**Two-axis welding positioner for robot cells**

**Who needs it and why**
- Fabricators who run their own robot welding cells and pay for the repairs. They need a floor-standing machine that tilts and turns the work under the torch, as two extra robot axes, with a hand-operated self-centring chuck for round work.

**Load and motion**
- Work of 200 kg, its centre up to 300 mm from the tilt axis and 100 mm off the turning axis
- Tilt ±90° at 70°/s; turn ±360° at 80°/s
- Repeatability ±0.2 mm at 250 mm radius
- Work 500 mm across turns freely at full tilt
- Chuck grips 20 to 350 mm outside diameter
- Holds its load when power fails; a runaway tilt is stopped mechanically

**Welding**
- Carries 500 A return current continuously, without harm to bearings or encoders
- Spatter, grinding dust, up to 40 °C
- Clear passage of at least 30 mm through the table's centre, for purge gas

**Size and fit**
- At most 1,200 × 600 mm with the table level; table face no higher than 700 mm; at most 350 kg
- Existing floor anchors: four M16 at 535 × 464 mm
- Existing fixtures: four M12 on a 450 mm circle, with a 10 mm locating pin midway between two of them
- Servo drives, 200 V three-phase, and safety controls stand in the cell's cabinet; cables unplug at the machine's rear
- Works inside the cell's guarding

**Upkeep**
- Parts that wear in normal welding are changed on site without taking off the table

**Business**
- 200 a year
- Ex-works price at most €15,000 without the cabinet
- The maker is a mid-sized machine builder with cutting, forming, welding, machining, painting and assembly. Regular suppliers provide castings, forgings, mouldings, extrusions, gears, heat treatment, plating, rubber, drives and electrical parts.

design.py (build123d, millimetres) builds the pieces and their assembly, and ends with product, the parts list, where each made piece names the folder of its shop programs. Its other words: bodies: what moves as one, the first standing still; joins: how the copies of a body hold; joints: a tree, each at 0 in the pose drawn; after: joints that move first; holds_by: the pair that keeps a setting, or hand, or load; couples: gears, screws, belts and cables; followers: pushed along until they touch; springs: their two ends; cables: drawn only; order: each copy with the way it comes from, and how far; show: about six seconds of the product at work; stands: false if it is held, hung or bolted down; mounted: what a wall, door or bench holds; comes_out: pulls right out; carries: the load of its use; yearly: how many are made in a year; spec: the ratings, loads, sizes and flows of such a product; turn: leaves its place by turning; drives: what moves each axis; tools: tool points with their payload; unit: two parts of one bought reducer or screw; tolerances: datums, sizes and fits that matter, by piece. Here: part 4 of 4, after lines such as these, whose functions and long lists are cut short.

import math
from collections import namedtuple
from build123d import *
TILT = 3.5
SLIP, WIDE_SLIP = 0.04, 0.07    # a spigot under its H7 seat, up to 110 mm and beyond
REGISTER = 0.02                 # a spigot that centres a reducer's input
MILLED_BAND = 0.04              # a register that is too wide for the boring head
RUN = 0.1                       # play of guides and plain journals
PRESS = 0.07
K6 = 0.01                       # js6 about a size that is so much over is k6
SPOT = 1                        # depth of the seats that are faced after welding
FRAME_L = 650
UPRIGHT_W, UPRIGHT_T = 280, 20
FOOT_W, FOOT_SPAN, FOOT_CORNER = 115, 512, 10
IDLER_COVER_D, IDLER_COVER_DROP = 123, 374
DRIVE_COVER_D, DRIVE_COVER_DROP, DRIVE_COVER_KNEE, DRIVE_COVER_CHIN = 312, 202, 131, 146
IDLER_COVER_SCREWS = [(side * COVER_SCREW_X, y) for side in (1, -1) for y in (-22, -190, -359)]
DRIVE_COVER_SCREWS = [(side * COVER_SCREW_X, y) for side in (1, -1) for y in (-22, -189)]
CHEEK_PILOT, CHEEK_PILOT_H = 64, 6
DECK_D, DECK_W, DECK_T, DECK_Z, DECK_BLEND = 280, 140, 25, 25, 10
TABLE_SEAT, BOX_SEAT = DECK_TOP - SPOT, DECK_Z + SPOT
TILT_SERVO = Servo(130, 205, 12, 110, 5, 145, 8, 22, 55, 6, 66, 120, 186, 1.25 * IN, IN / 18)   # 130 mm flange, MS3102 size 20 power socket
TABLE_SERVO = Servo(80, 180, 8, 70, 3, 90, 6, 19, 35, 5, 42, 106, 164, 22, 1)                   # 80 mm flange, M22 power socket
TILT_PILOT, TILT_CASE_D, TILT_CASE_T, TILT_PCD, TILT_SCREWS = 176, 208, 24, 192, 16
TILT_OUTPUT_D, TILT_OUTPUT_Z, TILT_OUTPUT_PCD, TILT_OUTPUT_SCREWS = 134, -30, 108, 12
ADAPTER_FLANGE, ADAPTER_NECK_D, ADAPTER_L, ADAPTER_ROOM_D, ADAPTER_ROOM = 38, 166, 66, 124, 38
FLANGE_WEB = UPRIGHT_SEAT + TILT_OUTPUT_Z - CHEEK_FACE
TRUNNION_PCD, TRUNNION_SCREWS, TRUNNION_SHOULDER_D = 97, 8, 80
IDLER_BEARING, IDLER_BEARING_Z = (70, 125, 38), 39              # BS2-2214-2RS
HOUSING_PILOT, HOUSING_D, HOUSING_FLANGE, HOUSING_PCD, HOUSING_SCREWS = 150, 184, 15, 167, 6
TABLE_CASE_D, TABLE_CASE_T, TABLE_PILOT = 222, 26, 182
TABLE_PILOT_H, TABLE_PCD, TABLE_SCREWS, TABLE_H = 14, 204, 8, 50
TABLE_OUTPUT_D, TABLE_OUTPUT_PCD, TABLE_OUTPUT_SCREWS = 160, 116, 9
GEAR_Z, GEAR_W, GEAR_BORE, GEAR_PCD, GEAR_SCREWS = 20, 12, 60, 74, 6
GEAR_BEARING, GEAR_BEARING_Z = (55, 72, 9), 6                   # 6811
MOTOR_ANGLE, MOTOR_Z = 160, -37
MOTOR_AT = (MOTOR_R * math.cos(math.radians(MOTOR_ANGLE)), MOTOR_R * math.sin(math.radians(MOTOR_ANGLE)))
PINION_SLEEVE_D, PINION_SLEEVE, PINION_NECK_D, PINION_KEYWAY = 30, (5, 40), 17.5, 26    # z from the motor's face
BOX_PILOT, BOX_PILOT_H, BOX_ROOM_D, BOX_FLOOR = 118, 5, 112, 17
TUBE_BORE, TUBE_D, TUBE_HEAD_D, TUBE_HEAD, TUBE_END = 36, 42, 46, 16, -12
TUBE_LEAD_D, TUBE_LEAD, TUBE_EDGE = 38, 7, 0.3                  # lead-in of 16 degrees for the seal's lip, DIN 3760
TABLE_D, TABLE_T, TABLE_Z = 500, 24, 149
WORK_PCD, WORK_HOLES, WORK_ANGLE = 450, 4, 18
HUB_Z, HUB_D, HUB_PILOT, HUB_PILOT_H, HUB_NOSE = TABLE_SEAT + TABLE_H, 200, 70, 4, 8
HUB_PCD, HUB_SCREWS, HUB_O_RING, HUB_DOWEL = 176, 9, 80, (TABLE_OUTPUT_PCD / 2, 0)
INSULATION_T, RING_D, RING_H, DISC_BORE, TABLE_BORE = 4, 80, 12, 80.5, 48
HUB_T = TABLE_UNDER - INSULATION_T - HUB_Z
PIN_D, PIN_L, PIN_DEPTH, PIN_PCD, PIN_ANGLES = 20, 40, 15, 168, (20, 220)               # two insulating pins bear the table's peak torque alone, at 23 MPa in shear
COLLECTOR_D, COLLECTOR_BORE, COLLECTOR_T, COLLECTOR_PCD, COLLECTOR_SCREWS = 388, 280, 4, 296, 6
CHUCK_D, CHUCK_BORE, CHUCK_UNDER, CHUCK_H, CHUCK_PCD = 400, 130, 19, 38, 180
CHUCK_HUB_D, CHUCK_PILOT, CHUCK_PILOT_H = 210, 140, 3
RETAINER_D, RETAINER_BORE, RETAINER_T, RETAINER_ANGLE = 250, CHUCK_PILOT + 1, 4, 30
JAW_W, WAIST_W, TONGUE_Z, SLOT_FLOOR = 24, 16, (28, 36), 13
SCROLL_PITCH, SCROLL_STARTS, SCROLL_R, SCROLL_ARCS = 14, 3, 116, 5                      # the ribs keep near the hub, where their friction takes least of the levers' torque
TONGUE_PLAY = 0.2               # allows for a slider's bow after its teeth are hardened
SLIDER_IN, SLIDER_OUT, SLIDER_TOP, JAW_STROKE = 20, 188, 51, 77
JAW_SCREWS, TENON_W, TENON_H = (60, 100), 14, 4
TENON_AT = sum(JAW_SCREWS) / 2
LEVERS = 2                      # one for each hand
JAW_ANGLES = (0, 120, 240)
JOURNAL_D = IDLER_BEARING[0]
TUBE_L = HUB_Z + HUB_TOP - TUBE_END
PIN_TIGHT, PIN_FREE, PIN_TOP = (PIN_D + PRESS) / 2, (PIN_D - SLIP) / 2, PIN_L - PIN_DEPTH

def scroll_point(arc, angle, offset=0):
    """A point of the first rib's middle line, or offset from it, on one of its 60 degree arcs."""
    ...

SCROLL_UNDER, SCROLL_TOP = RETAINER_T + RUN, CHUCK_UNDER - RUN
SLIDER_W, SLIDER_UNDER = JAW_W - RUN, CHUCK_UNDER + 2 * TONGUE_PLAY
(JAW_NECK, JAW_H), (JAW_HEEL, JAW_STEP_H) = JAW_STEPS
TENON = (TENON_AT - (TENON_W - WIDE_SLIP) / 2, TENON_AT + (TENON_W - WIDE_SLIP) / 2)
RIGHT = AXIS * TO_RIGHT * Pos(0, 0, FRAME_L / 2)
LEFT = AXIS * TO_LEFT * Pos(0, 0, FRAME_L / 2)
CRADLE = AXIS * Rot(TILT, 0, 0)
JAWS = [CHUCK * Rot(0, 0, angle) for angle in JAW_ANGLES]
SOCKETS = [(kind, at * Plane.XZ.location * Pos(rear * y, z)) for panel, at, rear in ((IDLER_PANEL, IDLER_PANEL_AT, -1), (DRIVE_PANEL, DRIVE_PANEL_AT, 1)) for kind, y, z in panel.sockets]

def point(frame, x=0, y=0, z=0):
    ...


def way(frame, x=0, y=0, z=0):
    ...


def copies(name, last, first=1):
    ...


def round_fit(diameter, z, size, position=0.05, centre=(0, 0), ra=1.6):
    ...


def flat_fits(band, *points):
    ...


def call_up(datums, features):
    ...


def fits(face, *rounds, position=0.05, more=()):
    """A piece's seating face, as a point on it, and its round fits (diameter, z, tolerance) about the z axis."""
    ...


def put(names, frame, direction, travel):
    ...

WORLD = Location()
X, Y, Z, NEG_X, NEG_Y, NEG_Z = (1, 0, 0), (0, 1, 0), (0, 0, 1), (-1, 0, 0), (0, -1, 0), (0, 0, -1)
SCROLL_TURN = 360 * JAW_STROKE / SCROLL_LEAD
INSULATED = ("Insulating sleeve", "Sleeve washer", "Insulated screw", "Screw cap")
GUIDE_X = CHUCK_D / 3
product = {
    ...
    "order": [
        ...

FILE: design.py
        {"group": "hub", "steps": [{"put": ["Table hub-1"]}, put("Hub O-ring-1", CRADLE, NEG_Z, 15), put(copies("Drive pin", 2), CRADLE, Z, 20), put("Centre tube-1", CRADLE, Z, 145)]},
        put("@hub", CRADLE, Z, 120),
        put(copies("Hub screw", TABLE_OUTPUT_SCREWS), CRADLE, Z, 45),
        put("Insulating ring-1", CRADLE, Z, 15),
        put("Insulating disc-1", CRADLE, Z, 30),
        {"group": "faceplate", "steps": [{"put": ["Faceplate-1"]}, put("Collector ring-1", CRADLE, NEG_Z, 10), put(copies("Collector ring screw", COLLECTOR_SCREWS), CRADLE, NEG_Z, 15)]},
        put("@faceplate", CRADLE, Z, 30),
        *[put(copies(name, HUB_SCREWS), CRADLE, Z, 50) for name in INSULATED],
        put("Centre plug-1", CRADLE, Z, 20),

        put(copies("Heavy dowel", 6, 3), LEFT, Z, 15),
        *[step for k in (1, 2) for step in ({"group": f"stop {k}", "steps": [{"put": [f"Stop block-{k}"]}, put(f"Stop pin-{k}", LEFT, Y, 15), put(f"Buffer-{k}", LEFT, Y, 25)]}, put(f"@stop {k}", LEFT, Z, 75))],
        put(copies("Stop block screw", 4), LEFT, Z, 90),
        {"group": "switches", "steps": [{"put": ["Switch bracket-1"]}, put(copies("Limit switch", 2), LEFT, NEG_Y, 45),
                                        put(copies("Switch nut", 2), LEFT, Y, 40), put(copies("Switch nut", 4, 3), LEFT, NEG_Y, 25)]},
        put("@switches", LEFT, NEG_Y, 45),
        put(["Gland shelf-1", "Idler socket panel-1", "Earth washer-1"], LEFT, Z, 20),
        put("Drive socket panel-1", RIGHT, Z, 20),
        put([*copies("Bracket screw", 6), "Earth screw-1"], LEFT, Z, 20),
        put(copies("Bracket screw", 8, 7), RIGHT, Z, 20),
        put([*copies("Weld lead gland", 2), "Encoder lead gland-1", "Power lead gland-1"], LEFT, X, 12),
        put([*copies("Power socket", 2), *copies("Encoder socket", 2), "Limit switch socket-1", "Weld return socket-1"], WORLD, Y, 55),
        put(copies("Socket screw", 4 * len(SOCKETS)), WORLD, Y, 30),
        put(["Tilt power plug-1", "Encoder plug-2"], WORLD, NEG_Z, 15),

        {"group": "chuck", "steps": [
            {"put": ["Chuck body-1"]},
            *[put(f"Slider-{k + 1}", at, X, 185) for k, at in enumerate(JAWS)],
            {"group": "scroll", "steps": [{"put": ["Scroll-1"]}, put(copies("Lever socket", LEVERS), CRADLE, NEG_Z, 15), put("Scroll felt-1", CRADLE, NEG_Z, 10)]},
            put("@scroll", CRADLE, NEG_Z, 25),
            put("Scroll retainer-1", CRADLE, NEG_Z, 10),
            put(copies("Retainer screw", 3), CRADLE, NEG_Z, 20),
            put("Scroll lock screw-1", CRADLE, Z, 35),
            put(copies("Jaw", 3), CRADLE, Z, 10),
            put(copies("Jaw screw", 6), CRADLE, Z, 55)]},
        put("@chuck", CRADLE, Z, 10),
        put(copies("Chuck screw", 3), CRADLE, Z, 60),

        {"group": "idler cover", "steps": [{"put": ["Idler cover shell-1"]}, put("Idler cover end-1", LEFT, Z, 130)]},
        put("@idler cover", LEFT, Z, 125),
        put(copies("Idler cover screw", len(IDLER_COVER_SCREWS)), LEFT, Z, 15),
        {"group": "drive cover", "steps": [{"put": ["Drive cover shell-1"]}, put("Drive cover end-1", RIGHT, Z, 315)]},
        put("@drive cover", RIGHT, Z, 300),
        put(copies("Drive cover screw", len(DRIVE_COVER_SCREWS)), RIGHT, Z, 15),
    ],
    "show": [
        {"move": {"scroll lock": 180}, "seconds": 0.2},
        {"move": {"scroll": -SCROLL_TURN * 0.6}, "seconds": 1},
        {"move": {"scroll lock": 0}, "seconds": 0.2},
        {"move": {"tilt": 45 - TILT, "turn": 60}, "seconds": 1},
        {"move": {"turn": 360}, "seconds": 2, "steady": True},
        {"move": {"tilt": 90 - TILT, "turn": 270}, "seconds": 1},
        {"move": {"tilt": -60, "turn": 90}, "seconds": 1.5},
        {"move": {"tilt": 0, "turn": 0}, "seconds": 1},
    ],
    "carries": [{"on": ["Chuck body-1"], "newtons": 1960}],
    "tolerances": {
        "Drive upright": fits((0, TILT_PILOT / 2 + 2, -SPOT), (TILT_PILOT, -UPRIGHT_T / 2, "H7")),
        "Idler upright": fits((0, HOUSING_PCD / 2, -SPOT), (HOUSING_PILOT, -UPRIGHT_T / 2, "H7")),
        "Deck": fits((0, TABLE_PCD / 2, DECK_T - SPOT), (TABLE_PILOT, DECK_T - TABLE_PILOT_H / 2, "H7"), (BOX_PILOT, BOX_PILOT_H, [0, MILLED_BAND]), position=0.03),
        **dict.fromkeys(["Drive cheek", "Idler cheek"], fits((0, TRUNNION_PCD / 2, 0), (CHEEK_PILOT, -CHEEK_PILOT_H / 2, "H7"))),
        "Output flange": fits((0, CHEEK_PILOT / 2 + 2, 0), (CHEEK_PILOT - SLIP, -CHEEK_PILOT_H / 2, "h6"), (TILT_OUTPUT_D, FLANGE_WEB + 2, "H7")),
        "Motor adapter": fits((0, TILT_PCD / 2, 0), (TILT_PILOT, TILT_CASE_T / 2, "H6"), (TILT_SERVO.pilot, ADAPTER_L - 3, "H6"), position=0.03),
        "Trunnion": fits((0, TRUNNION_PCD / 2, 0), (CHEEK_PILOT - SLIP, -CHEEK_PILOT_H / 2, "h6"), (JOURNAL_D + K6, IDLER_BEARING_Z + 10, "js6")),
        "Bearing housing": fits((0, HOUSING_PCD / 2, 0), (HOUSING_PILOT - WIDE_SLIP, -UPRIGHT_T / 2, "h7"), (IDLER_BEARING[1], 0, "H7")),
        "Gear housing": fits((0, BOX_PILOT / 2 + 5, BOX_SEAT), (BOX_PILOT - REGISTER, BOX_SEAT + 2, [-MILLED_BAND, 0]), (GEAR_BEARING[1], GEAR_BEARING_Z + 4, "H7"), position=0.03,
                             more=[round_fit(TABLE_SERVO.pilot, MOTOR_Z + 2, "H7", centre=MOTOR_AT)]),      # with the motor's seat so placed, the mesh keeps 0.05 to 0.23 of backlash
        "Pinion": fits((0, TABLE_SERVO.shaft / 2 - 2, TABLE_SERVO.shaft_l), (TABLE_SERVO.shaft, PINION_KEYWAY / 2, "H6"), more=[round_fit(PINION_SLEEVE_D, PINION_KEYWAY / 2, "h9", ra=0.4)]),
        "Centre gear": fits((0, GEAR_BORE / 2 + 2, GEAR_W), (GEAR_BORE, GEAR_W / 2, "H6")),
        "Table hub": fits((0, HUB_PCD / 2, 0), (HUB_PILOT - SLIP, -HUB_PILOT_H / 2, "h7"), (TUBE_HEAD_D, HUB_T, "H6")),
        "Centre tube": fits((0, TUBE_D / 2, 0), (TUBE_HEAD_D + PRESS, -TUBE_HEAD / 2, "h6"), more=[round_fit(TUBE_D, 2 * TUBE_LEAD - TUBE_L, "h9", ra=0.4)]),
        "Drive pin": fits((0, 0, -PIN_DEPTH), (2 * PIN_TIGHT, -PIN_DEPTH / 2, "h8"), (2 * PIN_FREE, PIN_TOP / 2, "h8")),
        "Faceplate": fits((0, WORK_PCD / 2, 0), (CHUCK_PILOT, -CHUCK_PILOT_H / 2, "H7"), (RING_D, 3 - TABLE_T, "H7")),
        "Chuck body": fits((0, CHUCK_PCD / 2, RETAINER_T), (CHUCK_PILOT - WIDE_SLIP, 0, "h7"), (CHUCK_HUB_D - RUN, RETAINER_T + 5, "h7"), more=[
            *flat_fits(0.04, (0, SCROLL_R, CHUCK_UNDER)),
            *flat_fits(0.03, *[point(Rot(0, 0, angle), GUIDE_X, side * JAW_W / 2, CHUCK_H) for angle in JAW_ANGLES for side in (1, -1)]),
            *flat_fits(0.03, *[(GUIDE_X, (JAW_W + WAIST_W) / 4, z) for z in TONGUE_Z])]),      # all six tongues lie between these two planes
        "Scroll": fits((0, RETAINER_D / 2, SCROLL_UNDER), (CHUCK_HUB_D, RETAINER_T + 5, "H7"), more=flat_fits(0.04, (*scroll_point(1, 0), SCROLL_TOP))),
        "Slider": call_up([(GUIDE_X, 0, SLIDER_TOP), (GUIDE_X, SLIDER_W / 2, CHUCK_H), (TENON_AT - TENON_W / 2, 0, SLIDER_TOP - 2)], [
            *flat_fits(0.03, (GUIDE_X, -SLIDER_W / 2, CHUCK_H), (TENON_AT + TENON_W / 2, 0, SLIDER_TOP - 2)),
            *flat_fits(0.03, *[(GUIDE_X, (JAW_W + WAIST_W) / 4, z) for z in (TONGUE_Z[0] - TONGUE_PLAY / 2, TONGUE_Z[1] + TONGUE_PLAY / 2)])]),
        "Jaw": call_up([(JAW_NECK, 0, 0), (TENON[0], 0, -2)], flat_fits(0.03, (TENON[1], 0, -2))),
        "together": [["Idler cheek", "Trunnion"], ["Idler upright", "Stop block"], ["Table hub", "Faceplate"]],
    },
    "stands": False,
    "mounted": copies("Foot", 4),       # by four M16 floor anchors, which belong to the site
    "spec": {"grams": 300000, "size": [FRAME_L + IDLER_COVER_D + DRIVE_COVER_D, FOOT_SPAN, None], "volts": 200, "watts": 3200,
             "mates": [["Faceplate-1", f"PCD {WORK_PCD}"]],
             # The rated work at full tilt, its centre 300 mm from the tilt axis; the drives' rated torques.
             "loads": [{"on": "Chuck body-1", "newtons": 1960, "way": way(CRADLE, *NEG_Y), "at": point(CRADLE, z=300)},
                       {"joint": "tilt", "newton_metres": 920}, {"joint": "turn", "newton_metres": 490}],
             # The three jaws together, with 260 N on each lever's knob and a friction of 0.15: no jaw goes slack under the rated work at full tilt.
             # The serrations hold about 0.8 N m for each mm of the diameter gripped, which is 200 kg at 100 mm off the axis from 250 mm up.
             # Work that asks more of them is bolted to the faceplate's four M12 holes.
             "work": [{"drive": "scroll", "by": "hand", "out": "jaw 1", "travel": JAW_STROKE, "newtons": 4000}]},
}
